**Background**

Goldsmiths who work alone or in small shops need a jeweller's workbench for one seated person. They saw, file, solder and set stones at it all day. Filings are precious metal, so whatever falls must be recovered. The maker is a small joinery with few hands. It can pay for jigs, but not for press dies or moulds.

**Goals**

- Bring the work close to the eyes: a surface 850 to 1,100 mm above the floor, over a knee space at least 620 mm wide and 560 mm high.
- Carry a bench pin, the support that work is held against. It takes 150 N downward at its tip without loosening in any season, and the user changes it by hand.
- Catch filings under the whole pin and at least 200 mm in front of its tip, and let them be emptied without loss.
- Offer a hot-work area of at least 300 x 180 mm that can be put away.
- Keep 4 kg of hand tools within reach and 2 kg of valuables under lock.
- Stop loose stones from rolling off the surface.

**Constraints**

- 300 benches a year.
- Floor space with everything shut: at most 1,050 x 750 mm.
- Mass: at most 50 kg, so that two people can carry it upstairs.
- The surface carries 800 N, spread evenly, with under 2 mm of sag.
- The bench stands free. With everything open, 80 N of resting forearms on its foremost edge must not tip it.
- Use is indoors, through dry winters and damp summers, with a torch and hot scraps.
- It travels knocked down and goes together with hand tools.
- Works cost: at most €600 each. Special tooling: at most €2,000 in total.

---

**What has to fit between the knees and the pin**

The worker needs four things under the surface: something to catch filings, tools, a locked place, and somewhere hot. I stack them, because they are used in turn. From the top's underside down come a soldering tray, a drawer, a tool shelf with about 100 mm of air above it, and a sweeps tray. With the back panel that closes the stack, this takes 290 mm. Under a 40 mm top at the lowest permitted height, the knees would get 850 - 40 - 290 = 520 mm, which is too little. I set the surface at 960 mm, which leaves 630 mm.

The top is 930 x 600 mm, with a recess 125 mm deep in its front. The worker sits in the recess, with the pin in the middle and the top on both sides.

**A pin that can be pushed tight again**

A clamp or screw would do for the pin, but it would sit where filings fall and collect them. I prefer a beech pin with a tongue pushed into a mortise in the top's edge. A parallel tongue fails in winter: 16 mm of beech, moving 0.4 % per point of moisture over four points, shrinks 0.26 mm. So each cheek tapers 2 degrees, and the shoulder stays 5 mm off its seat. Pushing the pin in by those 5 mm takes up 2 x 5 x tan 2° = 0.35 mm.

I size it for 200 N, a third above the brief. The tip is 100 mm from the mouth, where the tongue is 44 x 15.65 mm: 200 x 100 / (44 x 15.65² / 6) = 11 MPa, about a tenth of beech's bending strength. The tongue bears with about 640 N at the mouth and 440 N at its rear end. The taper turns 1,080 x sin 2° = 38 N of that into a push outward, while friction at 0.3 holds over 300 N.

The mortise sets the top's thickness. In a 28 mm top only about 6 mm would remain above and below it. At 40 mm the sag is small: 1,000 N spread over 760 mm between leg centres, on the 475 mm of depth behind the recess, gives 5 x 1,000 x 760³ / (384 x 7,000 x 2.53 x 10⁶) = 0.3 mm.

Solid beech 600 mm deep would move nearly 10 mm at the same rate and work against its rim and frame. I use 38 mm plywood with 1 mm laminate on both faces, so that it stays flat. An aluminium rim, 19 x 3 mm, stands 3 mm proud to hold stones back. It has to stop at the pin, where small stones could drop into the 5 mm gap behind the shoulder. So a 90 mm strip of the same bar is screwed flat across the top there, and its ends run 9 mm behind the rim's.

**Catching the filings**

A leather skin hung under the recess is cheap, but it can't carry forearms. A fixed tray reaching 200 mm past the pin's tip would make the bench at least 773 mm deep, over the limit. So the tray slides, and its thick beech front, hollowed for the body, serves as the arm rest.

Wooden runners would jam on sides this short. After 250 mm of travel only 195 mm of the 445 mm sides stay guided, and a pull at one end of the front gives 2 x 0.3 x 352 / 195 = 1.08, where 1 locks. I buy ball slides, 350 mm long and rated for 45 kg a pair.

A steel pan hangs in the tray by hemmed lips, so filings don't reach the wooden joints. Notches in the tray's sides let fingers under the lips. The pan tips up 6.5 degrees and comes out forward.

**Shelf, drawer and fire**

The shelf can run in grooves. At 220 mm out, 305 mm remain guided, and even a pull at its very edge gives 2 x 0.3 x 341 / 305 = 0.67. It is 9 mm plywood in PVC-lined grooves, with a strip along its back to keep tools from falling behind. Blocks under it meet lugs on the runners.

The drawer hangs on ribs of two beech hangers screwed under the top. They start 40 mm behind the soldering tray's front. Level with it, the drawer front would stand under the pin's last 17 mm and the knob under its last 38 mm, and both would catch filings. At 250 mm out, 150 mm of the drawer remain guided, and a pull at the front's very edge gives 2 x 0.3 x 200 / 150 = 0.8. A keyed knob turns a cam up behind the front leg of a steel keeper, with 9 mm of overlap. A fixed dust board closes the drawer from above; without it, a hand could reach in over the drawer's back once the soldering tray was drawn.

The soldering tray is 1.52 mm stainless steel and slides on ledges of the same hangers. It holds a 350 x 240 x 6 mm ceramic fibre plate. Its lip is cut away for 90 mm in the middle, since it would catch filings under the pin's last 14 mm. Its sides run on as tails, so 163 mm stay guided at 240 mm out, and a pull at the lip's end gives 2 x 0.3 x 177 / 163 = 0.65. A fold at its rear then meets the tips of the keeper's screws.

**A frame that is light and comes apart**

Side frames cut from solid 30 mm beech would weigh about 11 kg each. Legs, rails and a thin panel come to about 6 kg. The solid version would bring the bench to some 56 kg, so I take the framed one: legs 55 mm square, rails 55 x 30 mm, and a 9 mm veneered panel glued into grooves.

The knees keep the front open, so sway has to be resisted elsewhere. An 18 mm back panel, 290 mm deep, and a foot rail join the two frames. Dowels locate them, and M6 bolts draw them tight through barrel nuts. Four M6 screws hold the top, reached from outside and turned with the same hex key.

On its legs alone, the bench would tip under someone who rises by leaning on the drawn arm rest. So a floor bar, cut from the rail section, lies along the outside of each frame and reaches 95 mm in front of the legs. Each is held by two more of the top's screws, in inserts in the legs.

**Made by a joinery, 300 times a year**

Beech parts are sawn, routed and drilled in jigs. One rail section serves throughout, which saves setups. The top is pressed oversize with its laminates, then routed and drilled as one, so the three layers agree. The mortise and the stopped housings keep a cutter's radius in their corners.

The tooling limit rules out a pressed pan. The pan, soldering tray and keeper are laser cut and folded, and the pan's corners are welded before powder coating. The rim is bent from flat bar on a form, in two halves of one pattern. Slides, the lock without its cam, ceramic plate, inserts, dowels and fasteners are bought.

Each side frame is glued first, then the drawer, shelf and sweeps tray. The hangers, with the dust board between them, go under the top. The back panel and foot rail join the frames; floor bars, runners and slides follow, then the top. The soldering tray and drawer slide in, and the keeper is screwed on through the open drawer. Shelf, stop blocks, sweeps tray and pin come last.

**Check against the brief**

- Surface height: met, 960 mm.
- Knee space: met, 705 mm wide and 630 mm high at its lowest, under the back panel. The foot rail crosses it, with its upper face 145 mm above the floor.
- Pin: the tongue holds 200 N by the sums above. Staying tight in any season is missed: the winter's 0.26 mm frees the wedge until someone pushes it in again. A device that keeps pressing it home, yet lets go by hand, has still to be worked out. The wood around the mortise and drawing the wedged tongue out by hand are to be tested.
- Catching: with the sweeps tray out and all else shut, met. The pan reaches 240 mm past the tip and 67 mm behind the pin's root. Even with the pin pushed fully in, the soldering tray's front wall stands 1 mm behind that root and the drawer's knob 2 mm.
- Emptying without loss: to be tested.
- Hot work: the area is met with the pin pulled out, about 207 mm deep across 300 mm of width; putting it away hot is missed. There is no heat shield, and the plate lies only 8.5 mm below the pin, so a large flame needs the pin out. The tray may go home only when cool. That can't rest on memory, so the wood around its bay needs a heat shield, tested with a tray straight from the torch, at some cost in knee height. Only about 1 mm is free above the tray's sides, so the shield's sheet and air gap, and how far ledges and drawer must sink for them, have still to be worked out.
- Tools and valuables: met when shut, with the shelf within reach and the drawer locked. The shelf then sags about 1.3 mm under 50 N. Shelf and drawer under load when open are to be tested.
- Stones: missed for those under 1 mm, to be tested for larger ones. The strip behind the pin stands as high as the rim and leaves an opening of only 0.3 mm at the rim's ends there. At the back the rim's halves stand 1 mm apart, and that joint must be closed against smaller stones.
- Surface load: met by calculation, 0.3 mm at 1,000 N.
- Tipping: I estimate that on the legs alone 265 N on the sweeps tray's edge, with everything open, would lift the rear legs. That is well above 80 N, but to be tested. Nobody should rise by leaning on it. Someone will, so the floor bars reach 95 mm forward, as far as the shut arm rest: (265 x 345 + 441 x 95) / 250 = 530 N, with the bars' own weight left out. The slides, at 45 kg or 441 N a pair, don't match that, so a safe hold for rising is missed. Slides that carry 530 N at the arm rest's edge, and a tray to suit them, have still to be worked out, and bars and slides tested.
- Floor space: met, 930 x 660 mm, including the arm rest.
- Mass: met as drawn, 46.3 kg by calculation; wood varies in density, so a bench is to be weighed. Heat shield, stronger slides and the pin's device must share the 3.7 kg left.
- Knocked down, hand tools: met; hex keys and a screwdriver.
- Damp summers and hot scraps: to be tested, on the sliding parts, the pan's paint and the plywood about 1 mm beneath it.
- Works cost and tooling: not costed. Parts, jigs and the joinery's hours for 300 a year must be reckoned up before release. Folded sheet, shared rail sections and bought slides serve them.

**What comes next**

The model that follows has neither the heat shield nor the stronger slides, nor a device that presses the pin home, nor a closed joint at the back of the rim. All four hold up release.

design.py (build123d, millimetres) builds the pieces and their assembly, and ends with product, the parts list, where each made piece names the folder of its shop programs. Its other words: bodies: what moves as one, the first standing still; joins: how the copies of a body hold; joints: a tree, each at 0 in the pose drawn; after: joints that move first; holds_by: the pair that keeps a setting, or hand, or load; loose: taken away before the rest moves; stops: copies that meet at the end of a range; order: each copy with the way it comes from, and how far; show: about six seconds of the product at work; comes_out: pulls right out; carries: the load of its use; yearly: how many are made in a year; spec: the ratings, loads, sizes and flows of such a product; turn: leaves its place by turning; aside: pushed off its place meanwhile. Part 1 of 2:

FILE: design.py
"""Jeweller's workbench in beech, with a bench pin, soldering tray, drawer, tool shelf and sweeps tray."""

from math import cos, radians, sin, sqrt, tan

from build123d import *


# Top, over its rim
TOP_W, TOP_D, TOP_Z, TOP_T, CORNER_R = 930, 600, 960, 40, 25
RECESS_R, RECESS_D, RECESS_ANGLE = 475, 125, 40
LAMINATE = 1  # pressed on both faces of the multiplex core before the top is cut to shape
CORE_T, CORE_Z = TOP_T - 2 * LAMINATE, TOP_Z - TOP_T + LAMINATE
RIM_H, RIM_T, RIM_PROUD = 19.05, 3, 3  # 3/4 inch flat bar
RIM_Z = TOP_Z + RIM_PROUD - RIM_H / 2
RIM_ANGLES, RIM_FRONT_X = (6.5, 23, 39.5), (340, 415)  # screws in the recess and beside it
RIM_SIDE_Y, RIM_REAR_X, RIM_GAP = (-240, 0, 240), (25, 220, 415), 0.5
PIN_W, PIN_L, PIN_H, PIN_LAND = 70, 95, 45, 5
PIN_GAP = 5  # behind the shoulder, so that a shrunk or worn pin still wedges
TONGUE_W, TONGUE_T, TONGUE_L, TAPER = 44, 16, 50, 2  # each cheek tapers, so the pin wedges itself tight
MORTISE_L, MORTISE_R = 56, 5.5
STAKE_D, STAKE_X, STAKE_Z = 8, -41, 939
STAKE_DEPTH = 30
RECESS_Y = -TOP_D / 2 + RECESS_D - RECESS_R  # centre of the arc
SEAT_Y = RECESS_Y + sqrt((RECESS_R + RIM_T) ** 2 - (PIN_W / 2) ** 2)  # flat for the pin's shoulder
PIN_Y, PIN_Z = SEAT_Y - PIN_GAP, TOP_Z - TOP_T + PIN_H / 2  # the taper seats before the shoulder
STONE_L, STONE_SCREWS = 90, (-34, 34)  # strip of the rim's bar across the top, behind the pin

# Frame
LEG, LEG_R, FOOT_CHAMFER, LEG_H = 55, 4, 3, TOP_Z - TOP_T
OPENING, RAIL_L, FRAME_Y = 705, 450, 15
LEG_X, LEG_Y = (OPENING + LEG) / 2, (RAIL_L + LEG) / 2
FRONT_Y = FRAME_Y - LEG_Y - LEG / 2
RAIL_W, RAIL_T, EDGE_R = 55, 30, 2
LOW_Z, FOOT_Y, FOOT_L = 130, 60, 2 * LEG_X - RAIL_T
MIDDLE_Z, UPPER_Z = 650, LEG_H - RAIL_T / 2  # the rails that frame a side panel
PANEL_T, PANEL_GROOVE = 9, 10
PANEL_Z = MIDDLE_Z + RAIL_T / 2 - PANEL_GROOVE
BACK_H, BACK_T, BACK_Y = 290, 18, 280
BACK_BOLTS, BACK_DOWELS = (-107, 107), (-75, 75)  # from the back panel's middle
BACK_Z, BAY_END = LEG_H - BACK_H / 2, BACK_Y - BACK_T / 2
TOP_SCREW_X, TOP_SCREWS, TOP_DOWELS = 15.5, (-170, 170), (0,)  # from the top rail's middle
BADGE_W, BADGE_H, BADGE_Z, BADGE_SCREWS = 40, 18, 884, (-15, 15)

# Joints and fasteners; a screw is (diameter, length)
FIT, PLAY, SCREW_PLAY = 0.2, 1, 0.5  # close, loose, and round a screw
SIDE_PLAY, LIFT = 1.6, 1.5  # a slide's play, across and upward
ROUTED_R = 5  # inside corners of rebates and housings
DOWEL_D, DOWEL_L, DOWEL_DEPTH, DOWEL_PAIR = 8, 40, 21, (-16, 16)
LEG_DOWELS = [(0, LOW_Z + d) for d in DOWEL_PAIR] + [(d, z) for z in (MIDDLE_Z, UPPER_Z) for d in DOWEL_PAIR]
BOLT_D, BOLT_L, BOLT_HOLE, BOLT_DEPTH = 6, 70, 6.6, 42  # ISO 7380 M6
COUNTERBORE, WASHER_T = 14, 1.6  # ISO 7089 M6
BARREL_D, BARREL_L, BARREL_IN = 10, 12, 30  # M6 barrel nut
INSERT_D, INSERT_L, INSERT_PILOT = 12, 15, 10  # DIN 7965 M6 screw-in insert
T_NUT_D, T_NUT_L, T_NUT_FLANGE, T_NUT_T = 6.3, 7, 15, 1.2  # M5 T-nut
SMALL_SCREW, STONE_SCREW, BADGE_SCREW = (3, 20), (3, 12), (2.2, 9.5)
STRIP_SCREW, STOP_SCREW, RUNNER_SCREW, HANGER_SCREW = (3.5, 25), (3.5, 30), (4.5, 40), (4, 80)
SLIDE_SCREW, TOP_SCREW, KEEPER_SCREW = (3.9, 16), (BOLT_D, 50), (5, 16)
PILOT = {2.2: 1.6, 3: 2.1, 3.5: 2.5, 3.9: 2.8, 4: 2.8, 4.5: 3.2}
STOP_L, STOP_T, STOP_X, STOP_HOLES = 56, 8, 332, (12, 36)  # stop blocks, from their outer end
LUG_W, LUG_L = 14, 25  # left standing on a runner for a stop block to meet
BOARD, HOUSING, BOTTOM_T, BOTTOM_GROOVE = 18, 8, 4, 5  # drawer and tray
SHEET, SOLDER_T, PLATE = 0.76, 1.52, 3.42  # 22, 16 and 10 gauge; folds have one thickness of radius
LIP_R = 4  # sheet corners that a hand takes or that slide

# Sweeps tray
TRAY_W, TRAY_H, TRAY_Z = OPENING - SIDE_PLAY, 68, 635
TRAY_FRONT, TRAY_CORNER, TRAY_RECESS = 95, 6, (505, 60)
TRAY_ROOM, TRAY_SIDE_L, TRAY_SIDE_H, TRAY_FLOOR, TRAY_DOWELS = 410, 445, 65, 22, (11, 51)
GRIP_Y, GRIP_L, GRIP_H, GRIP_R = 110, 90, 20, 10  # finger notches under the pan's side lips
SLIDE_H, SLIDE_T, SLIDE_L, SLIDE_WALL, TRAY_TRAVEL = 35, 9.5, 350, 1.2, 250  # 35 mm part-extension ball slide
SLIDE_Y, RAIL_SCREWS = FRONT_Y + 2, (-48, 48)  # its front end, and its screws from the middle rail's middle
OUTER_SCREWS, INNER_SCREWS = [FRAME_Y + y - SLIDE_Y for y in (-LEG_Y, *RAIL_SCREWS)], (35, 163, 323)
LATCH, LATCH_Z = (3.6, 10, 3), 4.5  # the slide's end stop
TRAY_X, TRAY_REAR = OPENING / 2 - SLIDE_T - BOARD, FRONT_Y + TRAY_ROOM  # inner faces of side and back
PAN_W, PAN_D, PAN_H, PAN_LIP = 2 * TRAY_X - 2 * PLAY, TRAY_ROOM - 2 * PLAY, 40, 9
PAN_ANGLE, HEM, PAN_TILT = 75, 4, 6.5  # front and rear walls slope, so that the pan tilts out
PAN_FLOOR = PAN_D - SHEET - 2 * (PAN_H - SHEET) / tan(radians(PAN_ANGLE))  # between the end folds
PAN_FLAT = PAN_FLOOR - 3 * SHEET * tan(radians(PAN_ANGLE / 2))
PAN_Z = TRAY_Z + TRAY_SIDE_H + 3 * SHEET - PAN_H  # it hangs by its hems

# Runners and shelf
RUNNER_L, RUNNER_W, RUNNER_H, RUNNER_GROOVE = 525, 18, 30, 9
LINER_H, LINER_T = 13, 1.5  # plastic channel in the groove
RUNNER_SCREWS = 495
RUNNER_X, RUNNER_Y = OPENING / 2 - RUNNER_W, BAY_END - RUNNER_L / 2
RUNNER_Z = TRAY_Z + TRAY_H + LIFT + RUNNER_H / 2
SHELF_W, SHELF_D, SHELF_T, SHELF_RECESS = 2 * (RUNNER_X + RUNNER_GROOVE - LINER_T) - SIDE_PLAY, 450, 9, (530, 90)
SHELF_Z = RUNNER_Z - LINER_H / 2 + LINER_T  # underside
STRIP_L, STRIP_H = 2 * STOP_X, 20
STRIP_SCREWS, SHELF_TRAVEL = (-240, 0, 240), 220

# Hangers, dust board and soldering tray
HANGER_X, HANGER_Y, HANGER_W, LEDGE_W, LEDGE_DROP = 170, -132, 28, 13, 16  # the drawer's knob ends behind the pin
HANGER_L, HANGER_H, RIB_W, RIB_H, HANGER_SCREWS = 380, 58, 6, 10, (50, 190, 330)
HANGER_SCREW_X = (LEDGE_W + HANGER_W) / 2
DUST_L, DUST_T, DUST_Z, DUST_GROOVE = 320, 6, 888, 6  # fixed lid of the drawer
KEEPER_L, KEEPER_W, KEEPER_H, KEEPER_Y, KEEPER_SCREWS = 80, 32, 12, 26, (-25, 25)
SOLDER_W, SOLDER_H, SOLDER_ANGLE, SOLDER_LIP = 363, 13, 80, 16
SOLDER_Y, SOLDER_D, SOLDER_TRAVEL, CERAMIC = -172, 250, 240, (350, 240, 6)
SOLDER_NOTCH = 90  # width without a lip, under the pin
SOLDER_SIDE_L, SOLDER_SIDE_H = BAY_END - SOLDER_Y, LEDGE_DROP - PLAY  # the sides run on as tails
HOOK_W, HOOK_DROP = 336, 7  # the rear wall is folded over and down, to meet the keeper's screws
HOOK_Y = HANGER_Y - SOLDER_Y + KEEPER_Y + KEEPER_SCREW[0] / 2 + SOLDER_TRAVEL
SOLDER_FLOOR = SOLDER_W - (2 * SOLDER_SIDE_H - SOLDER_T) / tan(radians(SOLDER_ANGLE))  # between the side folds
SOLDER_FLAT = SOLDER_FLOOR - 3 * SOLDER_T  # length of the front folds

# Drawer and lock
DRAWER_W, DRAWER_H, DRAWER_Z = 400, 68, 828
DRAWER_SIDE_H, DRAWER_SIDE_L, DRAWER_FLOOR, DRAWER_TRAVEL = DUST_Z - LIFT - DRAWER_Z, 408, 5, 250
DRAWER_X = HANGER_X - SIDE_PLAY / 2 - BOARD  # inner face of a side
KNOB_D, KNOB_OUT, PLUG_D, LOCK_Z = 25, 21, 12, DRAWER_Z + DRAWER_H / 2
LOCK_D, LOCK_FLATS, LOCK_L, LOCK_FLANGE, SQUARE, SQUARE_L = 19, 16, 30, 2, 7, 3.2  # 19 mm cam lock
FLANGE_D, NECK_D, KNOB_H, KEYWAY, LOCK_NUT_AF, LOCK_NUT_T = 22, 16, 10, (2, 7, 8), 24, 4
CAM_W, CAM_REACH, CAM_SCREW_D, CAM_SCREW_L = 20, 23, 4, 8
CAM_WASHER = (4.1, 10.2, 0.9)  # NF E 25-511 M4, which locks the screw
CAM_IN = LOCK_L + FIT  # behind the drawer's face
DRAWER_ROOM = KEEPER_Y + KEEPER_W / 2 + DRAWER_TRAVEL

RIGHT, REAR, UP, SIDES = Vector(1, 0, 0), Vector(0, 1, 0), Vector(0, 0, 1), (-1, 1)
LOW, MID, HIGH = Align.MIN, Align.CENTER, Align.MAX


def seat(point, outward):
    """The place of a hole's mouth or of a fastener's head."""
    return Plane(origin=point, z_dir=outward).location


def holes(seats, d, depth):
    with Locations(*seats):
        Hole(d / 2, depth)


def pilot_holes(seats, screw, through):
    """Pilots for wood screws that have passed through so much already."""
    d, length = screw
    holes(seats, PILOT[d], length - through + 1)


def screw_holes(seats, screw, depth):
    with Locations(*seats):
        CounterSinkHole((screw[0] + SCREW_PLAY) / 2, screw[0], depth, counter_sink_angle=90)


def folded(thickness, *corners):
    """Section of a folded sheet, from the corners of its middle line."""
    with BuildSketch() as section:
        with BuildLine():
            FilletPolyline(*corners, radius=1.5 * thickness)
        trace(line_width=thickness)
    return section.sketch


def recessed(width, depth, recess):
    """Plan of a board with its rear edge on y = 0 and a hollow in its front."""
    x, r = width / 2, recess[0] / 2
    with BuildSketch() as plan:
        with BuildLine():
            Polyline((r, -depth), (x, -depth), (x, 0), (-x, 0), (-x, -depth), (-r, -depth))
            ThreePointArc((-r, -depth), (0, recess[1] - depth), (r, -depth))
        make_face()
    return plan.sketch


def rim_plan():
    x, y, angle = TOP_W / 2, TOP_D / 2, radians(RECESS_ANGLE)
    apex = RECESS_Y + RECESS_R / cos(angle)
    mouth = (apex + y) / tan(angle)
    with BuildSketch() as plan:
        Polygon((0, apex), (mouth, -y), (x, -y), (x, y), (-x, y), (-x, -y), (-mouth, -y), align=None)
        fillet(plan.vertices().filter_by(lambda v: abs(v.X) > 1), CORNER_R)
        fillet(plan.vertices().filter_by(lambda v: abs(v.X) < 1), RECESS_R)
    return plan.sketch


def core_plan():
    with BuildSketch() as plan:
        add(rim_plan())
        offset(amount=-RIM_T)
        with Locations((0, SEAT_Y)):
            Rectangle(PIN_W, RIM_T, align=(MID, LOW))
    return plan.sketch


def rim_seats(z, sides=SIDES):
    spokes = [(sin(radians(a)), cos(radians(a))) for a in RIM_ANGLES]
    half = [(RECESS_R * u, RECESS_Y + RECESS_R * v, -u, -v) for u, v in spokes]
    half += [(x, -TOP_D / 2, 0, -1) for x in RIM_FRONT_X]
    half += [(TOP_W / 2, y, 1, 0) for y in RIM_SIDE_Y]
    half += [(x, TOP_D / 2, 0, 1) for x in RIM_REAR_X]
    return [seat((s * x, y, z), (s * u, v, 0)) for s in sides for x, y, u, v in half]


def top_seats(z, places):
    return [seat((s * (LEG_X + TOP_SCREW_X), FRAME_Y + y, z), -UP) for s in SIDES for y in places]


def floor_seats(x):
    return [seat((s * x, FRAME_Y + e * LEG_Y, RAIL_W / 2), s * RIGHT) for s in SIDES for e in SIDES]


def stone_seats(z):
    return [seat((x, SEAT_Y + FIT + RIM_H / 2, z), UP) for x in STONE_SCREWS]


def hanger_seats(z):
    return [seat((s * (HANGER_X + HANGER_SCREW_X), HANGER_Y + y, z), -UP) for s in SIDES for y in HANGER_SCREWS]


def stop_seats():
    return [seat((s * (STOP_X - x), -BOARD / 2, 0), -UP) for s in SIDES for x in STOP_HOLES]


def taper(length):
    """Place and thickness of the pin's tongue, at the shoulder and this far behind it."""
    return [(Plane.XZ.offset(-y), TONGUE_T - 2 * y * tan(radians(TAPER))) for y in (0, length)]


def make_top_core():
    with BuildPart() as core:
        extrude(core_plan(), CORE_T, dir=UP)
        for plane, thickness in taper(MORTISE_L):  # mortise, wider than the tongue can swell
            with BuildSketch(plane.offset(-PIN_Y)), Locations((0, PIN_Z - CORE_Z)):
                RectangleRounded(TONGUE_W + PLAY + 2 * MORTISE_R, thickness, MORTISE_R)
        loft(ruled=True, mode=Mode.SUBTRACT)
        holes([seat((STAKE_X, SEAT_Y, STAKE_Z - CORE_Z), -REAR)], STAKE_D, STAKE_DEPTH)
        holes(top_seats(0, TOP_SCREWS), INSERT_PILOT, DOWEL_DEPTH)
        holes(top_seats(0, TOP_DOWELS), DOWEL_D, DOWEL_DEPTH)
        pilot_holes(hanger_seats(0), HANGER_SCREW, HANGER_H + LAMINATE)
        pilot_holes(rim_seats(RIM_Z - CORE_Z), SMALL_SCREW, 0)
        pilot_holes(stone_seats(CORE_T), STONE_SCREW, RIM_T + LAMINATE)
    return core.part


def make_face_laminate():
    with BuildPart() as sheet:
        extrude(core_plan(), LAMINATE, dir=UP)
        holes(stone_seats(LAMINATE), STONE_SCREW[0] + SCREW_PLAY, LAMINATE)
    return sheet.part


def make_backing_laminate():
    with BuildPart() as sheet:
        extrude(core_plan(), LAMINATE, dir=UP)
        holes(top_seats(0, TOP_SCREWS), COUNTERBORE, LAMINATE)
        holes([*top_seats(0, TOP_DOWELS), *hanger_seats(0)], DOWEL_D, LAMINATE)
    return sheet.part


def make_rim():
    """One half, from the pin round to the middle of the back; turned over, it is the other."""
    with BuildPart() as rim:
        with BuildSketch():
            add(rim_plan())
            add(core_plan(), mode=Mode.SUBTRACT)
            Rectangle(PIN_W + 2 * PLAY, TOP_D, align=(MID, HIGH), mode=Mode.SUBTRACT)
            split(bisect_by=Plane.YZ.offset(RIM_GAP))
        extrude(amount=RIM_H / 2, both=True)
        screw_holes(rim_seats(0, [1]), SMALL_SCREW, 2 * RIM_T)
    return rim.part


def make_stone_strip():  # keeps stones out of the gap behind the pin's shoulder
    with BuildPart() as strip:
        Box(STONE_L, RIM_H, RIM_T, align=(MID, LOW, LOW))
        fillet(strip.edges().filter_by(Axis.Z), EDGE_R)
        screw_holes([seat((x, RIM_H / 2, RIM_T), UP) for x in STONE_SCREWS], STONE_SCREW, RIM_T)
    return strip.part


def make_bench_pin():
    with BuildPart() as pin:
        with BuildSketch(Plane.YZ), Locations((0, -PIN_H / 2)):
            Polygon((0, 0), (0, PIN_H), (-PIN_LAND, PIN_H), (-PIN_L, PIN_LAND), (-PIN_L, 0), align=None)
        extrude(amount=PIN_W / 2, both=True)
        for plane, thickness in taper(TONGUE_L):  # the tongue is centred, so the pin also fits flat side up
            with BuildSketch(plane):
                Rectangle(TONGUE_W, thickness)
        loft(ruled=True)
    return pin.part


def leg(side, end):
    """side: -1 left, 1 right. end: -1 front, 1 rear."""
    inner, facing = -side * LEG / 2, -end * LEG / 2
    with BuildPart() as post:
        with BuildSketch():
            RectangleRounded(LEG, LEG, LEG_R)
        extrude(amount=LEG_H)
        with BuildPart(mode=Mode.INTERSECT) as foot:
            Box(LEG, LEG, LEG_H, align=(MID, MID, LOW))
            chamfer(foot.edges().group_by(Axis.Z)[0], FOOT_CHAMFER)
        with BuildSketch(Plane.XZ.offset(-facing)), Locations((0, LEG_H)):  # panel groove
            SlotCenterToCenter(2 * (LEG_H - PANEL_Z), PANEL_T + FIT, rotation=90)
        extrude(amount=PANEL_GROOVE, both=True, mode=Mode.SUBTRACT)
        holes([seat((x, facing, z), -end * REAR) for x, z in LEG_DOWELS], DOWEL_D, DOWEL_DEPTH)
        holes([seat((-inner, 0, RAIL_W / 2), side * RIGHT)], INSERT_PILOT, DOWEL_DEPTH)  # for the floor bar
        y = RUNNER_Y - FRAME_Y + end * (RUNNER_SCREWS / 2 - LEG_Y)
        pilot_holes([seat((inner, y, RUNNER_Z), -side * RIGHT)], RUNNER_SCREW, RUNNER_W - RUNNER_GROOVE)
        if end == 1:
            y = BACK_Y - FRAME_Y - LEG_Y
            holes([seat((inner, y, BACK_Z + z), -side * RIGHT) for z in BACK_DOWELS], DOWEL_D, DOWEL_DEPTH)
            holes([seat((inner, y, BACK_Z + z), -side * RIGHT) for z in BACK_BOLTS], BOLT_HOLE, LEG)
            holes([seat((-inner, y, BACK_Z + z), side * RIGHT) for z in BACK_BOLTS], COUNTERBORE, LEG - RAIL_T)
        else:
            pilot_holes([seat((inner, 0, MIDDLE_Z), -side * RIGHT)], SLIDE_SCREW, SLIDE_WALL)
        if (side, end) == (1, -1):
            pilot_holes([seat((x, -LEG / 2, BADGE_Z), -REAR) for x in BADGE_SCREWS], BADGE_SCREW, 0)
    return post.part


def make_front_leg_left():
    return leg(-1, -1)


def make_front_leg_right():
    return leg(1, -1)


def make_rear_leg_left():
    return leg(-1, 1)


def make_rear_leg_right():
    return leg(1, 1)


def rail(length):
    """A rail lying flat along x, with two dowel holes in each end."""
    with BuildPart() as bar:
        Box(length, RAIL_W, RAIL_T)
        fillet(bar.edges().filter_by(Axis.X), EDGE_R)
        holes([seat((e * length / 2, y, 0), e * RIGHT) for e in SIDES for y in DOWEL_PAIR], DOWEL_D, DOWEL_DEPTH)
    return bar.part


def panel_rail():
    with BuildPart() as bar:
        add(rail(RAIL_L))
        with Locations((0, 0, -RAIL_T / 2)):
            Box(RAIL_L, PANEL_T + FIT, 2 * PANEL_GROOVE, mode=Mode.SUBTRACT)
    return bar.part


def make_middle_rail():  # flush with the legs, it carries the sweeps tray's slide
    with BuildPart() as bar:
        add(panel_rail())
        pilot_holes([seat((x, -RAIL_W / 2, 0), -REAR) for x in RAIL_SCREWS], SLIDE_SCREW, SLIDE_WALL)
    return bar.part


def make_top_rail():  # a dowel locates the top; its screws take the frame's hex key, from outside
    with BuildPart() as bar:
        add(panel_rail())
        holes([seat((x, -TOP_SCREW_X, RAIL_T / 2), UP) for x in TOP_SCREWS], BOLT_HOLE, RAIL_T)
        holes([seat((x, -TOP_SCREW_X, RAIL_T / 2), UP) for x in TOP_DOWELS], DOWEL_D, DOWEL_DEPTH)
    return bar.part


def make_lower_rail():
    x = FOOT_Y - FRAME_Y
    with BuildPart() as bar:
        add(rail(RAIL_L))
        holes([seat((x + d, 0, RAIL_T / 2), UP) for d in DOWEL_PAIR], DOWEL_D, DOWEL_DEPTH)
        holes([seat((x, 0, RAIL_T / 2), UP)], BOLT_HOLE, RAIL_T)
    return bar.part


def make_foot_rail():
    with BuildPart() as bar:
        add(rail(FOOT_L))
        holes([seat((s * FOOT_L / 2, 0, 0), s * RIGHT) for s in SIDES], BOLT_HOLE, BOLT_DEPTH)
        holes([seat((s * (FOOT_L / 2 - BARREL_IN), 0, -RAIL_T / 2), -UP) for s in SIDES], BARREL_D, (RAIL_T + BARREL_L) / 2)
    return bar.part


def make_floor_bar():  # reaches as far forward as the shut arm rest, so that the bench tips later
    with BuildPart() as bar:
        Box(TRAY_FRONT + RAIL_L + 2 * LEG, RAIL_W, RAIL_T)
        fillet(bar.edges().filter_by(Axis.X), EDGE_R)
        holes([seat((TRAY_FRONT / 2 + e * LEG_Y, 0, RAIL_T / 2), UP) for e in SIDES], BOLT_HOLE, RAIL_T)
    return bar.part

def make_side_panel():
    tongues = 2 * PANEL_GROOVE - PLAY
    with BuildPart() as panel:
        Box(PANEL_T, RAIL_L + tongues, UPPER_Z - MIDDLE_Z - RAIL_T + tongues, align=(MID, MID, LOW))
    return panel.part


def make_back_panel():
    x = OPENING / 2
    with BuildPart() as panel:
        Box(OPENING, BACK_T, BACK_H)
        for s in SIDES:
            holes([seat((s * x, 0, z), s * RIGHT) for z in BACK_DOWELS], DOWEL_D, DOWEL_DEPTH)
            holes([seat((s * x, 0, z), s * RIGHT) for z in BACK_BOLTS], BOLT_HOLE, BOLT_DEPTH)
            holes([seat((s * (x - BARREL_IN), BACK_T / 2, z), REAR) for z in BACK_BOLTS], BARREL_D, (BACK_T + BARREL_L) / 2)
    return panel.part


def make_shelf_runner_right():
    """Its free face lies on x = 0."""
    with BuildPart() as strip:
        with Locations((-LUG_W, 0, 0)):
            Box(LUG_W + RUNNER_W, RUNNER_L, RUNNER_H, align=(LOW, MID, MID))
        fillet(strip.edges().filter_by(Axis.Y), EDGE_R / 2)
        with BuildSketch(Plane.YZ):
            Rectangle(RUNNER_L, RUNNER_H)
            with Locations((RUNNER_L / 2 - BOARD - SHELF_TRAVEL, -RUNNER_H / 2)):
                Rectangle(LUG_L, (RUNNER_H - LINER_H) / 2, align=(HIGH, LOW), mode=Mode.SUBTRACT)
        extrude(amount=-LUG_W, mode=Mode.SUBTRACT)
        fillet(strip.edges().filter_by(Axis.Y).group_by(Axis.Z)[-1].sort_by(Axis.X)[0], EDGE_R / 2)
        Box(2 * RUNNER_GROOVE, RUNNER_L, LINER_H, mode=Mode.SUBTRACT)
        screw_holes([seat((RUNNER_GROOVE, e * RUNNER_SCREWS / 2, 0), -RIGHT) for e in SIDES], RUNNER_SCREW, RUNNER_W)
    return strip.part


def make_shelf_runner_left():
    return mirror(make_shelf_runner_right(), Plane.YZ)


def make_groove_liner():
    with BuildPart() as liner:
        Box(RUNNER_L, LINER_H, RUNNER_GROOVE, align=(MID, MID, LOW))
        with Locations((0, 0, LINER_T)):
            Box(RUNNER_L, LINER_H - 2 * LINER_T, RUNNER_GROOVE, align=(MID, MID, LOW), mode=Mode.SUBTRACT)
    return liner.part


def make_shelf():
    with BuildPart() as shelf:
        extrude(recessed(SHELF_W, SHELF_D, SHELF_RECESS), SHELF_T, dir=UP)
        fillet(shelf.edges().group_by(Axis.Z)[-1], EDGE_R)
        screw_holes([seat((x, -BOARD / 2, 0), -UP) for x in STRIP_SCREWS], STRIP_SCREW, SHELF_T)
        holes(stop_seats(), STOP_SCREW[0] + SCREW_PLAY, SHELF_T)
    return shelf.part


def make_shelf_strip():
    with BuildPart() as strip:
        Box(STRIP_L, BOARD, STRIP_H, align=(MID, HIGH, LOW))
        fillet(strip.edges().filter_by(Axis.X), EDGE_R)
        pilot_holes([seat((x, -BOARD / 2, 0), -UP) for x in STRIP_SCREWS], STRIP_SCREW, SHELF_T)
        pilot_holes(stop_seats(), STOP_SCREW, STOP_T + SHELF_T)
    return strip.part

def box_side(start, length, height, room, floor):
    """Right side of drawer or tray: its inner face on x = 0, the front's inner face on y = 0."""
    with BuildPart() as side:
        with Locations((0, start, 0)):
            Box(BOARD, length, height, align=LOW)
        with Locations((0, start, floor)):
            Box(BOTTOM_GROOVE, length, BOTTOM_T + FIT, align=LOW, mode=Mode.SUBTRACT)
        with Locations((0, room - FIT, 0)):
            Box(HOUSING, BOARD + FIT, height, align=LOW, mode=Mode.SUBTRACT)
    return side.part


def box_back(half, height, floor):
    with BuildPart() as back:
        Box(2 * (half + HOUSING), BOARD, height, align=(MID, LOW, LOW))
        with Locations((0, 0, floor)):
            Box(2 * (half + HOUSING), BOTTOM_GROOVE, BOTTOM_T + FIT, align=(MID, LOW, LOW), mode=Mode.SUBTRACT)
    return back.part


def box_bottom(half, room):
    tongues = 2 * BOTTOM_GROOVE - PLAY
    with BuildPart() as bottom:
        Box(2 * half + tongues, room + tongues, BOTTOM_T, align=(MID, MID, LOW))
    return bottom.part


def make_tray_front():
    with BuildPart() as front:
        extrude(recessed(TRAY_W, TRAY_FRONT, TRAY_RECESS), TRAY_H, dir=UP)
        fillet(front.edges().filter_by(Axis.Z).group_by(SortBy.DISTANCE)[-1], TRAY_CORNER)
        fillet(front.edges().filter_by(Plane.XY), EDGE_R)
        with BuildSketch(Plane.XY.offset(TRAY_SIDE_H)):  # the pan's lip is let in, so filings are brushed over it
            RectangleRounded(2 * (TRAY_X + PAN_LIP + ROUTED_R), 2 * PAN_LIP, ROUTED_R)
        extrude(amount=TRAY_H, mode=Mode.SUBTRACT)
        with BuildSketch(Plane.XZ), Locations((0, TRAY_FLOOR + (BOTTOM_T + FIT) / 2)):  # bottom groove
            SlotCenterToCenter(2 * (TRAY_X + BOTTOM_GROOVE), BOTTOM_T + FIT)
        extrude(amount=BOTTOM_GROOVE, mode=Mode.SUBTRACT)
        holes([seat((s * (TRAY_X + BOARD / 2), 0, z), REAR) for s in SIDES for z in TRAY_DOWELS], DOWEL_D, DOWEL_DEPTH)
    return front.part


def finger_notch():
    with BuildSketch(Plane.YZ) as notch, Locations((GRIP_Y, TRAY_SIDE_H)):
        RectangleRounded(GRIP_L, 2 * GRIP_H, GRIP_R)
    return notch.sketch


def make_tray_side_right():
    with BuildPart() as side:
        add(box_side(0, TRAY_SIDE_L, TRAY_SIDE_H, TRAY_ROOM, TRAY_FLOOR))
        extrude(finger_notch(), BOARD, mode=Mode.SUBTRACT)
        holes([seat((BOARD / 2, 0, z), -REAR) for z in TRAY_DOWELS], DOWEL_D, DOWEL_DEPTH)
        screws = [seat((BOARD, SLIDE_Y - FRONT_Y + y, MIDDLE_Z - TRAY_Z), RIGHT) for y in INNER_SCREWS]
        pilot_holes(screws, SLIDE_SCREW, SLIDE_WALL)
    return side.part


def make_tray_side_left():
    return mirror(make_tray_side_right(), Plane.YZ)


def make_tray_back():
    return box_back(TRAY_X, TRAY_SIDE_H, TRAY_FLOOR)


def make_tray_bottom():  # close under the pan, it backs the thin floor
    return box_bottom(TRAY_X, TRAY_ROOM)


def pan_section(width, floor):
    """Floor, two walls and their hemmed lips."""
    low, high = SHEET / 2, PAN_H - SHEET / 2
    with BuildSketch() as section:
        with BuildLine():
            edge = (width / 2 + PAN_LIP - 1.5 * SHEET, high)
            FilletPolyline((0, low), (floor / 2, low), (width / 2 - low, high), edge, radius=1.5 * SHEET)
            curl = JernArc(edge, RIGHT, SHEET, -180)
            Line(curl @ 1, curl @ 1 - HEM * RIGHT)
        trace(line_width=SHEET)
        mirror(about=Plane.YZ)
    return section.sketch


def make_pan():  # folded from one sheet; its corners are welded shut but drawn open
    with BuildPart() as pan:
        with BuildSketch(Plane.XZ):
            add(pan_section(PAN_W, PAN_W - SHEET))
        extrude(amount=PAN_D, both=True)
        with BuildSketch(Plane.YZ), Locations((0, PAN_H)):  # the side walls follow the slope; their lips cover the corners
            Trapezoid(PAN_D - SHEET, PAN_H, PAN_ANGLE, rotation=180, align=(MID, LOW))
            Rectangle(PAN_D + 2 * PAN_LIP, 6 * SHEET)
        extrude(amount=PAN_W, both=True, mode=Mode.INTERSECT)
        with BuildSketch(Plane.YZ):
            add(pan_section(PAN_D, PAN_FLOOR))
        extrude(amount=PAN_W / 2 - SHEET - FIT, both=True)
        with GridLocations(PAN_W, PAN_FLAT + 4 * SHEET, 2, 2):  # bend reliefs
            Box(4 * SHEET, 4 * SHEET, 4 * SHEET, mode=Mode.SUBTRACT)
    return pan.part


def make_hanger_right():
    """The soldering tray slides in its rebate, the drawer on its rib."""
    with BuildPart() as hanger:
        Box(HANGER_W, HANGER_L, HANGER_H, align=(LOW, LOW, HIGH))
        with Locations((0, 0, -HANGER_H)):
            Box(RIB_W, HANGER_L, RIB_H, align=(HIGH, LOW, LOW))
        Box(LEDGE_W, HANGER_L, LEDGE_DROP, align=(LOW, LOW, HIGH), mode=Mode.SUBTRACT)
        with BuildSketch(Plane.YZ), Locations((0, DUST_Z + DUST_T / 2 - LEG_H)):  # dust board's groove
            SlotCenterToCenter(2 * DUST_L, DUST_T + FIT)
        extrude(amount=DUST_GROOVE, mode=Mode.SUBTRACT)
        screw_holes([seat((HANGER_SCREW_X, y, -HANGER_H), -UP) for y in HANGER_SCREWS], HANGER_SCREW, HANGER_H)
    return hanger.part


def make_hanger_left():
    return mirror(make_hanger_right(), Plane.YZ)


def make_dust_board():  # closes the locked drawer from above, and spaces the hangers
    with BuildPart() as board:
        Box(2 * (HANGER_X + DUST_GROOVE), DUST_L, DUST_T, align=(MID, LOW, LOW))
        holes([seat((x, KEEPER_Y, 0), -UP) for x in KEEPER_SCREWS], T_NUT_D, DUST_T)
    return board.part


def make_soldering_tray():  # its corners stay open; the ceramic plate covers its floor
    x, low, high, fold = SOLDER_W / 2, SOLDER_T / 2, SOLDER_H - SOLDER_T / 2, 2 * SOLDER_T
    middle, rear, hook = (SOLDER_D / 2, low), SOLDER_D - low, HOOK_Y + low
    with BuildPart() as tray:
        with BuildSketch(Plane.XZ.offset(-fold)):
            add(folded(SOLDER_T, (-x, SOLDER_SIDE_H), (-SOLDER_FLOOR / 2, low), (SOLDER_FLOOR / 2, low), (x, SOLDER_SIDE_H)))
        extrude(amount=SOLDER_SIDE_L - fold, dir=REAR)
        fillet(tray.edges().group_by(Axis.Y)[-1].group_by(Axis.Z)[-1], LIP_R)
        with Locations((0, SOLDER_D - fold, 0)):  # between the tails
            Box(2 * HANGER_X, SOLDER_SIDE_L, fold, align=(MID, LOW, MID), mode=Mode.SUBTRACT)
        with BuildSketch(Plane.YZ):
            add(folded(SOLDER_T, (low - SOLDER_LIP, high), (low, high), (low, low), middle))
        extrude(amount=SOLDER_FLAT / 2, both=True)
        with Locations((0, 0, SOLDER_H - 2.5 * SOLDER_T)):  # no lip under the pin, so filings fall past
            Box(SOLDER_NOTCH, 2 * SOLDER_LIP, SOLDER_H, align=(MID, MID, LOW), mode=Mode.SUBTRACT)
        fillet(tray.edges().filter_by(Axis.Z).group_by(Axis.Y)[0], LIP_R)
        with BuildSketch(Plane.YZ):
            add(folded(SOLDER_T, middle, (rear, low), (rear, high), (hook, high), (hook, -HOOK_DROP)))
        extrude(amount=HOOK_W / 2, both=True)
    return tray.part


def make_drawer_front():
    with BuildPart() as front:
        Box(DRAWER_W, BOARD, DRAWER_H, align=(MID, HIGH, LOW))
        fillet(front.edges().filter_by(Axis.X), EDGE_R)
        with BuildSketch(Plane.XZ), GridLocations(2 * DRAWER_X + BOARD, 0, 2, 1):  # stopped housings
            RectangleRounded(BOARD + FIT, 2 * (DRAWER_SIDE_H + ROUTED_R), ROUTED_R)
        extrude(amount=HOUSING, mode=Mode.SUBTRACT)
        with Locations((0, 0, DRAWER_FLOOR)):
            Box(2 * DRAWER_X, BOTTOM_GROOVE, BOTTOM_T + FIT, align=(MID, HIGH, LOW), mode=Mode.SUBTRACT)
        with BuildSketch(Plane.XZ), Locations((0, DRAWER_H / 2)):  # double-D hole of a 19 mm cam lock
            Circle(LOCK_D / 2 + FIT)
            Rectangle(LOCK_FLATS + 2 * FIT, DRAWER_H, mode=Mode.INTERSECT)
        extrude(amount=BOARD, mode=Mode.SUBTRACT)
    return front.part


def make_drawer_side_right():
    with BuildPart() as side:
        add(box_side(-HOUSING, DRAWER_SIDE_L, DRAWER_SIDE_H, DRAWER_ROOM, DRAWER_FLOOR))
        with Locations((BOARD, -HOUSING, LEG_H - HANGER_H + RIB_H - DRAWER_Z)):
            Box(RIB_W, DRAWER_SIDE_L, RIB_H + PLAY, align=(HIGH, LOW, HIGH), mode=Mode.SUBTRACT)
    return side.part


def make_drawer_side_left():
    return mirror(make_drawer_side_right(), Plane.YZ)


def make_drawer_back():
    return box_back(DRAWER_X, DRAWER_SIDE_H, DRAWER_FLOOR)


def make_drawer_bottom():
    return box_bottom(DRAWER_X, DRAWER_ROOM)


def make_stop_block():  # unscrewed, it lets the shelf out
    with BuildPart() as block:
        Box(STOP_L, BOARD, STOP_T, align=(LOW, MID, LOW))
        screw_holes([seat((x, 0, STOP_T), UP) for x in STOP_HOLES], STOP_SCREW, STOP_T)
    return block.part


def make_keeper():  # a channel: the lock's cam stands behind its front leg, the open drawer meets the rear one
    y, z = (KEEPER_W - SOLDER_T) / 2, -SOLDER_T / 2
    with BuildPart() as keeper:
        with BuildSketch(Plane.YZ):
            add(folded(SOLDER_T, (-y, -KEEPER_H), (-y, z), (y, z), (y, -KEEPER_H)))
        extrude(amount=KEEPER_L / 2, both=True)
        fillet(keeper.edges().filter_by(Axis.Y).group_by(Axis.Z)[0], LIP_R)
        holes([seat((x, 0, 0), UP) for x in KEEPER_SCREWS], KEEPER_SCREW[0] + SCREW_PLAY, SOLDER_T)
    return keeper.part


def make_lock_cam():
    with BuildPart() as cam:
        with BuildSketch():
            with Locations((0, (CAM_REACH - CAM_W / 2) / 2)):
                SlotOverall(CAM_REACH + CAM_W / 2, CAM_W, rotation=90)
            Rectangle(SQUARE + FIT, SQUARE + FIT, mode=Mode.SUBTRACT)
        extrude(amount=PLATE)
    return cam.part


def make_badge():
    with BuildPart() as badge:
        with BuildSketch():
            Ellipse(BADGE_W / 2, BADGE_H / 2)
        extrude(amount=SHEET)
        holes([seat((x, 0, SHEET), UP) for x in BADGE_SCREWS], BADGE_SCREW[0] + FIT, SHEET)
    return badge.part


# Bought parts


def make_lock_barrel():
    with BuildPart() as barrel:
        with BuildSketch():
            Circle(LOCK_D / 2)
            Rectangle(LOCK_FLATS, LOCK_D, mode=Mode.INTERSECT)
        extrude(amount=-LOCK_L)
        Cylinder(FLANGE_D / 2, LOCK_FLANGE, align=(MID, MID, LOW))
        Hole(PLUG_D / 2)
    return barrel.part


def make_lock_knob():  # without its wafers and key
    neck, plug, foot, face = NECK_D / 2, (PLUG_D - FIT) / 2, LOCK_FLANGE + FIT / 2, KNOB_OUT
    with BuildPart() as knob:
        with BuildSketch(Plane.XZ):
            with BuildLine():
                core = Polyline((plug + 1, face), (plug + 1, face - 1), (plug, face - 1), (plug - 0.5, face), (0, face),
                                (0, -CAM_IN), (plug, -CAM_IN), (plug, foot), (neck, foot), (neck, face - KNOB_H))
                ThreePointArc(core @ 1, (KNOB_D / 2, face - KNOB_H / 2), core @ 0)
            make_face()
        revolve()
        with Locations((0, 0, face)):
            Box(*KEYWAY, align=(MID, MID, HIGH), mode=Mode.SUBTRACT)
        with Locations((0, 0, -CAM_IN)):
            Box(SQUARE, SQUARE, SQUARE_L, align=(MID, MID, HIGH))
            Hole(CAM_SCREW_D / 2, CAM_SCREW_L)
    return knob.part


def make_lock_nut():
    with BuildPart() as nut:
        with BuildSketch():
            RegularPolygon(LOCK_NUT_AF / 2, 6, major_radius=False)
            Circle(LOCK_D / 2, mode=Mode.SUBTRACT)
        extrude(amount=-LOCK_NUT_T)
    return nut.part


def slide_holes(places):
    holes([seat((SLIDE_T, y, 0), RIGHT) for y in places], SLIDE_SCREW[0] + SCREW_PLAY, SLIDE_T)


def make_slide_outer():  # without its hold-in detent
    depth = SLIDE_T - PLAY
    with BuildPart() as member:
        with BuildSketch(Plane.XZ), Locations((depth / 2, 0)):
            SlotOverall(SLIDE_H, depth, rotation=90)
        extrude(amount=-SLIDE_L)
        with BuildSketch(Plane.XZ), Locations((depth / 2, 0)):
            SlotOverall(SLIDE_H - 2 * SLIDE_WALL, depth - 2 * SLIDE_WALL, rotation=90)
            Rectangle(depth, SLIDE_H - depth, align=(LOW, MID))
        extrude(amount=SLIDE_WALL - SLIDE_L, mode=Mode.SUBTRACT)
        slide_holes(OUTER_SCREWS)
    return member.part


def make_slide_inner():  # in one with its rows of balls
    depth, walls = SLIDE_T - PLAY, 2 * SLIDE_WALL + FIT
    with BuildPart() as member:
        with BuildSketch(Plane.XZ):
            with Locations((depth / 2, 0)):
                SlotOverall(SLIDE_H - walls, depth - walls, rotation=90)
                Rectangle(SLIDE_T - depth / 2, SLIDE_H / 2, align=(LOW, MID))
            Rectangle(SLIDE_T - SLIDE_WALL, SLIDE_H / 2 - walls, align=(LOW, MID), mode=Mode.SUBTRACT)
        extrude(amount=SLIDE_WALL - SLIDE_L)
        with Locations((walls, LATCH[1] + TRAY_TRAVEL, LATCH_Z)):  # meets the latch
            Box(depth - walls, *LATCH[1:], align=LOW)
        slide_holes(INNER_SCREWS)
    return member.part


def make_slide_latch():  # pressed aside, it lets the tray in or out; without its sprung lever
    with BuildPart() as latch, Locations((SLIDE_WALL, 0, LATCH_Z - FIT)):
        Box(*LATCH, align=LOW)
    return latch.part


def make_t_nut():  # without its prongs
    with BuildPart() as nut:
        Cylinder(T_NUT_FLANGE / 2, T_NUT_T, align=(MID, MID, LOW))
        Cylinder(T_NUT_D / 2, T_NUT_L - T_NUT_T, align=(MID, MID, HIGH))
        Hole(KEEPER_SCREW[0] / 2)
    return nut.part


def make_insert():
    with BuildPart() as insert:
        Cylinder(INSERT_D / 2, INSERT_L, align=(MID, MID, HIGH))
        Hole(BOLT_D / 2)
        Box(INSERT_D, 1.6, 4, mode=Mode.SUBTRACT)
    return insert.part


def make_wood_screw(d, length):
    with BuildPart() as screw:
        with BuildSketch(Plane.XZ):
            Polygon((0, 0), (0, -length), (0.1, -length), (d / 2, 1.2 * d - length), (d / 2, -d / 2), (d, 0), align=None)
        revolve()
        with PolarLocations(0, 2, angular_range=180):  # cross recess
            Box(d, d / 5, 0.7 * d, mode=Mode.SUBTRACT)
    return screw.part


def make_button_screw(d, length, head_d, head_h, key):
    with BuildPart() as screw:
        Cylinder(head_d / 2, head_h, align=(MID, MID, LOW))
        fillet(screw.edges().group_by(Axis.Z)[-1], 0.8 * head_h)
        Cylinder(d / 2, length, align=(MID, MID, HIGH))
        with BuildSketch(Plane.XY.offset(head_h)):
            RegularPolygon(key / 2, 6, major_radius=False)
        extrude(amount=-0.6 * head_h, mode=Mode.SUBTRACT)
    return screw.part


def make_washer(bore, d, thickness):
    with BuildPart() as washer:
        Cylinder(d / 2, thickness, align=(MID, MID, LOW))
        Hole(bore / 2)
    return washer.part


def make_barrel_nut():  # a slip fit in the hole of its nominal size
    with BuildPart() as nut:
        Cylinder((BARREL_D - FIT) / 2, BARREL_L)
        holes([seat((0, 0, 0), RIGHT)], BOLT_D, BARREL_D)
        with Locations((0, 0, BARREL_L / 2)):
            Box(BARREL_D, 1.2, 2.4, mode=Mode.SUBTRACT)
    return nut.part


def make_dowel(d, length):
    with BuildPart() as dowel:
        Cylinder(d / 2, length, align=(MID, MID, LOW))
        chamfer(dowel.edges().filter_by(GeomType.CIRCLE), d / 10)
    return dowel.part


def make_pan_head_screw(d, length, head_d, head_h):
    with BuildPart() as screw:
        with BuildSketch(Plane.XZ) as half:
            Polygon((0, head_h), (0, -length), (0.2, -length), (d / 2, 0.8 * d - length), (d / 2, 0),
                    (head_d / 2, 0), (head_d / 2, head_h), align=None)
            fillet(half.vertices().group_by(Axis.Y)[-1].sort_by(Axis.X)[-1], 1)
        revolve()
        with Locations((0, 0, head_h)), PolarLocations(0, 2, angular_range=180):  # cross recess
            Box(d, d / 5, d, mode=Mode.SUBTRACT)
    return screw.part


def make_soldering_plate():
    with BuildPart() as plate:
        Box(*CERAMIC, align=(MID, MID, LOW))
    return plate.part


LOCK = Pos(0, HANGER_Y - BOARD, LOCK_Z) * Rot(90, 0, 0)

if __name__ == "__main__":
    dowels = [seat((s * LEG_X + x, FRAME_Y + e * RAIL_L / 2, z), REAR) for s in SIDES for e in SIDES for x, z in LEG_DOWELS]

    for s in SIDES:
        dowels += [seat((s * FOOT_L / 2, FOOT_Y + d, LOW_Z), RIGHT) for d in DOWEL_PAIR]
        dowels += [seat((s * OPENING / 2, BACK_Y, BACK_Z + z), RIGHT) for z in BACK_DOWELS]
    dowels += [seat((s * (TRAY_X + BOARD / 2), FRONT_Y, TRAY_Z + z), REAR) for s in SIDES for z in TRAY_DOWELS]
    dowels += top_seats(LEG_H, TOP_DOWELS)
    bolts = [seat((s * (OPENING / 2 + RAIL_T), BACK_Y, BACK_Z + z), s * RIGHT) for s in SIDES for z in BACK_BOLTS]
    bolts += [seat((s * (LEG_X + RAIL_T / 2), FOOT_Y, LOW_Z), s * RIGHT) for s in SIDES]
    barrels = [Pos(s * (OPENING / 2 - BARREL_IN), BACK_Y, BACK_Z + z) * Rot(X=-90) for s in SIDES for z in BACK_BOLTS]
    barrels += [Pos(s * (FOOT_L / 2 - BARREL_IN), FOOT_Y, LOW_Z) * Rot(X=180) for s in SIDES]
    top_screws = top_seats(LEG_H - RAIL_T, TOP_SCREWS) + floor_seats(LEG_X + LEG / 2 + RAIL_T)  # they hold the floor bars too
    stops = [Plane((s * STOP_X, BAY_END - BOARD / 2, SHELF_Z), -s * RIGHT, -UP).location for s in SIDES]
    grooves = [Plane((s * (RUNNER_X + RUNNER_GROOVE), RUNNER_Y, RUNNER_Z), REAR, -s * RIGHT).location for s in SIDES]
    slides = [Plane((s * OPENING / 2, SLIDE_Y, MIDDLE_Z), -s * RIGHT, -s * UP).location for s in SIDES]
    slide_screws = [place * seat((SLIDE_WALL, y, 0), RIGHT) for place in slides for y in OUTER_SCREWS]
    slide_screws += [place * seat((SLIDE_T - SLIDE_WALL, y, 0), -RIGHT) for place in slides for y in INNER_SCREWS]
    keeper_seat = Pos(0, HANGER_Y + KEEPER_Y, DUST_Z)
    cam_seat = LOCK * Pos(0, 0, -CAM_IN - PLATE)

    top_rail, middle_rail, lower_rail, floor_bar = make_top_rail(), make_middle_rail(), make_lower_rail(), make_floor_bar()
    rim, side_panel, liner, stop_block = make_rim(), make_side_panel(), make_groove_liner(), make_stop_block()
    slide_outer, slide_inner, slide_latch = make_slide_outer(), make_slide_inner(), make_slide_latch()
    small_screw, stone_screw, strip_screw, stop_screw, runner_screw, hanger_screw = (
        make_wood_screw(*size) for size in (SMALL_SCREW, STONE_SCREW, STRIP_SCREW, STOP_SCREW, RUNNER_SCREW, HANGER_SCREW))
    bolt, top_screw = (make_button_screw(*size, 10.5, 3.3, 4) for size in ((BOLT_D, BOLT_L), TOP_SCREW))
    washer, keeper_screw = make_washer(6.4, 12, WASHER_T), make_button_screw(*KEEPER_SCREW, 9.5, 2.75, 3)
    dowel, barrel_nut, insert, t_nut = make_dowel(DOWEL_D - FIT / 2, DOWEL_L), make_barrel_nut(), make_insert(), make_t_nut()
    badge_screw, slide_screw = make_pan_head_screw(*BADGE_SCREW, 4.2, 1.8), make_pan_head_screw(*SLIDE_SCREW, 7.4, 3.2)
    cam_screw = make_button_screw(CAM_SCREW_D, CAM_SCREW_L, 7.6, 2.2, 2.5)

    assembly = Compound(children=[
        Pos(0, 0, CORE_Z) * make_top_core(),  # Top core-1
        Pos(0, 0, TOP_Z - LAMINATE) * make_face_laminate(),  # Face laminate-1
        Pos(0, 0, LEG_H) * make_backing_laminate(),  # Backing laminate-1
        *[Location((0, 0, RIM_Z), (0, turn, 0)) * rim for turn in (180, 0)],  # Rim
        Pos(0, PIN_Y, PIN_Z) * make_bench_pin(),  # Bench pin-1
        Pos(0, SEAT_Y + FIT, TOP_Z) * make_stone_strip(),  # Stone strip-1
        Pos(-LEG_X, FRAME_Y - LEG_Y, 0) * make_front_leg_left(),  # Front leg left-1
        Pos(LEG_X, FRAME_Y - LEG_Y, 0) * make_front_leg_right(),  # Front leg right-1
        Pos(-LEG_X, FRAME_Y + LEG_Y, 0) * make_rear_leg_left(),  # Rear leg left-1
        Pos(LEG_X, FRAME_Y + LEG_Y, 0) * make_rear_leg_right(),  # Rear leg right-1
        *[Location((s * LEG_X, FRAME_Y, UPPER_Z), (0, 0, s * 90)) * top_rail for s in SIDES],  # Top rail
        *[Plane((s * LEG_X, FRAME_Y, MIDDLE_Z), s * REAR, -UP).location * middle_rail for s in SIDES],  # Middle rail
        *[Plane((s * LEG_X, FRAME_Y, LOW_Z), REAR, -s * RIGHT).location * lower_rail for s in SIDES],  # Lower rail
        *[Pos(s * LEG_X, FRAME_Y, PANEL_Z) * side_panel for s in SIDES],  # Side panel
        Pos(0, FOOT_Y, LOW_Z) * make_foot_rail(),  # Foot rail-1
        *[Plane((s * (LEG_X + (LEG + RAIL_T) / 2), FRAME_Y - TRAY_FRONT / 2, RAIL_W / 2), REAR, s * RIGHT).location * floor_bar for s in SIDES],  # Floor bar
        Pos(0, BACK_Y, BACK_Z) * make_back_panel(),  # Back panel-1
        Pos(-RUNNER_X, RUNNER_Y, RUNNER_Z) * make_shelf_runner_left(),  # Shelf runner left-1
        Pos(RUNNER_X, RUNNER_Y, RUNNER_Z) * make_shelf_runner_right(),  # Shelf runner right-1
        *[place * liner for place in grooves],  # Groove liner
        *[place * slide_outer for place in slides],  # Slide outer
        *[place * slide_inner for place in slides],  # Slide inner
        *[place * slide_latch for place in slides],  # Slide latch
        Pos(-HANGER_X, HANGER_Y, LEG_H) * make_hanger_left(),  # Hanger left-1
        Pos(HANGER_X, HANGER_Y, LEG_H) * make_hanger_right(),  # Hanger right-1
        Pos(0, HANGER_Y, DUST_Z) * make_dust_board(),  # Dust board-1
        keeper_seat * make_keeper(),  # Keeper-1
        Location((LEG_X, FRONT_Y, BADGE_Z), (90, 0, 0)) * make_badge(),  # Badge-1
        Pos(0, BAY_END, SHELF_Z) * make_shelf(),  # Shelf-1
        Pos(0, BAY_END, SHELF_Z + SHELF_T) * make_shelf_strip(),  # Shelf strip-1
        Pos(0, FRONT_Y, TRAY_Z) * make_tray_front(),  # Tray front-1
        Pos(-TRAY_X, FRONT_Y, TRAY_Z) * make_tray_side_left(),  # Tray side left-1
        Pos(TRAY_X, FRONT_Y, TRAY_Z) * make_tray_side_right(),  # Tray side right-1
        Pos(0, TRAY_REAR, TRAY_Z) * make_tray_back(),  # Tray back-1
        Pos(0, FRONT_Y + TRAY_ROOM / 2, TRAY_Z + TRAY_FLOOR) * make_tray_bottom(),  # Tray bottom-1
        Pos(0, FRONT_Y + TRAY_ROOM / 2, PAN_Z) * make_pan(),  # Pan-1
        Pos(0, SOLDER_Y, LEG_H - LEDGE_DROP) * make_soldering_tray(),  # Soldering tray-1
        Pos(0, SOLDER_Y + SOLDER_D / 2, LEG_H - LEDGE_DROP + SOLDER_T) * make_soldering_plate(),  # Soldering plate-1
        Pos(0, HANGER_Y, DRAWER_Z) * make_drawer_front(),  # Drawer front-1
        Pos(-DRAWER_X, HANGER_Y, DRAWER_Z) * make_drawer_side_left(),  # Drawer side left-1
        Pos(DRAWER_X, HANGER_Y, DRAWER_Z) * make_drawer_side_right(),  # Drawer side right-1
        Pos(0, HANGER_Y + DRAWER_ROOM, DRAWER_Z) * make_drawer_back(),  # Drawer back-1
        Pos(0, HANGER_Y + DRAWER_ROOM / 2, DRAWER_Z + DRAWER_FLOOR) * make_drawer_bottom(),  # Drawer bottom-1
        *[place * stop_block for place in stops],  # Stop block
        LOCK * make_lock_barrel(),  # Lock barrel-1
        LOCK * make_lock_knob(),  # Lock knob-1
        LOCK * Pos(0, 0, -BOARD) * make_lock_nut(),  # Lock nut-1
        cam_seat * make_lock_cam(),  # Lock cam-1
        cam_seat * Rot(180, 0, 0) * make_washer(*CAM_WASHER),  # Cam washer-1
        cam_seat * Location((0, 0, -CAM_WASHER[2]), (180, 0, 0)) * cam_screw,  # Cam screw-1
        *[place * Pos(0, 0, -DOWEL_L / 2) * dowel for place in dowels],  # Dowel
        *[place * Pos(0, 0, WASHER_T) * bolt for place in bolts],  # Bolt
        *[place * washer for place in bolts + top_screws],  # Washer
        *[place * barrel_nut for place in barrels],  # Barrel nut
        *[place * small_screw for place in rim_seats(RIM_Z)],  # Rim screw
        *[place * stone_screw for place in stone_seats(TOP_Z + RIM_T)],  # Stone screw
        *[place * Pos(x, 0, STOP_T) * stop_screw for place in stops for x in STOP_HOLES],  # Stop screw
        *[place * Pos(0, 0, WASHER_T) * top_screw for place in top_screws],  # Top screw
        *[place * insert for place in top_seats(CORE_Z, TOP_SCREWS) + floor_seats(LEG_X + LEG / 2)],  # Insert
        *[keeper_seat * seat((x, 0, -SOLDER_T), -UP) * keeper_screw for x in KEEPER_SCREWS],  # Keeper screw
        *[keeper_seat * Pos(x, 0, DUST_T) * t_nut for x in KEEPER_SCREWS],  # Tee nut
        *[place * slide_screw for place in slide_screws],  # Slide screw
        *[place * hanger_screw for place in hanger_seats(LEG_H - HANGER_H)],  # Hanger screw
        *[place * Pos(e * RUNNER_SCREWS / 2, 0, 0) * runner_screw for place in grooves for e in SIDES],  # Runner screw
        *[seat((x, BAY_END - BOARD / 2, SHELF_Z), -UP) * strip_screw for x in STRIP_SCREWS],  # Strip screw
        *[seat((LEG_X + x, FRONT_Y - SHEET, BADGE_Z), -REAR) * badge_screw for x in BADGE_SCREWS],  # Badge screw
    ])


def copies(name, first, last):
    return [f"{name}-{n}" for n in range(first, last + 1)]


def put(names, way, travel):
    return {"put": names, "from": list(way), "travel": travel}


def made(material, finish, *names):
    return {name: {"folder": name.lower().replace(" ", "_"), "material": material, "finish": finish} for name in names}


def thread(male, d, pitch, start, end):
    return [{"male": male, "d": d, "pitch": pitch, "from": list(start), "to": list(end)}]


def glued(names, *others):
    return [[name, other, "glue"] for name in names for other in others]


def slide(name, travel, **more):
    return {"name": name, "type": "slide", "on": "frame", "moves": name, "axis": [0, -1, 0], "range": [0, travel], **more}


def frame_parts(hand, n):
    """Legs, rails, panel and dowels of one side frame."""
    legs, rails = [f"{end} leg {hand}-1" for end in ("Front", "Rear")], [f"{r} rail-{n}" for r in ("Lower", "Middle", "Top")]
    return legs, rails, [f"Side panel-{n}"], copies("Dowel", 12 * n - 11, 12 * n)


def frame_joins(legs, rails, panel, pegs):
    joins = [join for k, peg in enumerate(pegs) for join in glued([peg], legs[k // 6], rails[k // 2 % 3])]
    return joins + glued(panel, *legs, *rails[1:])
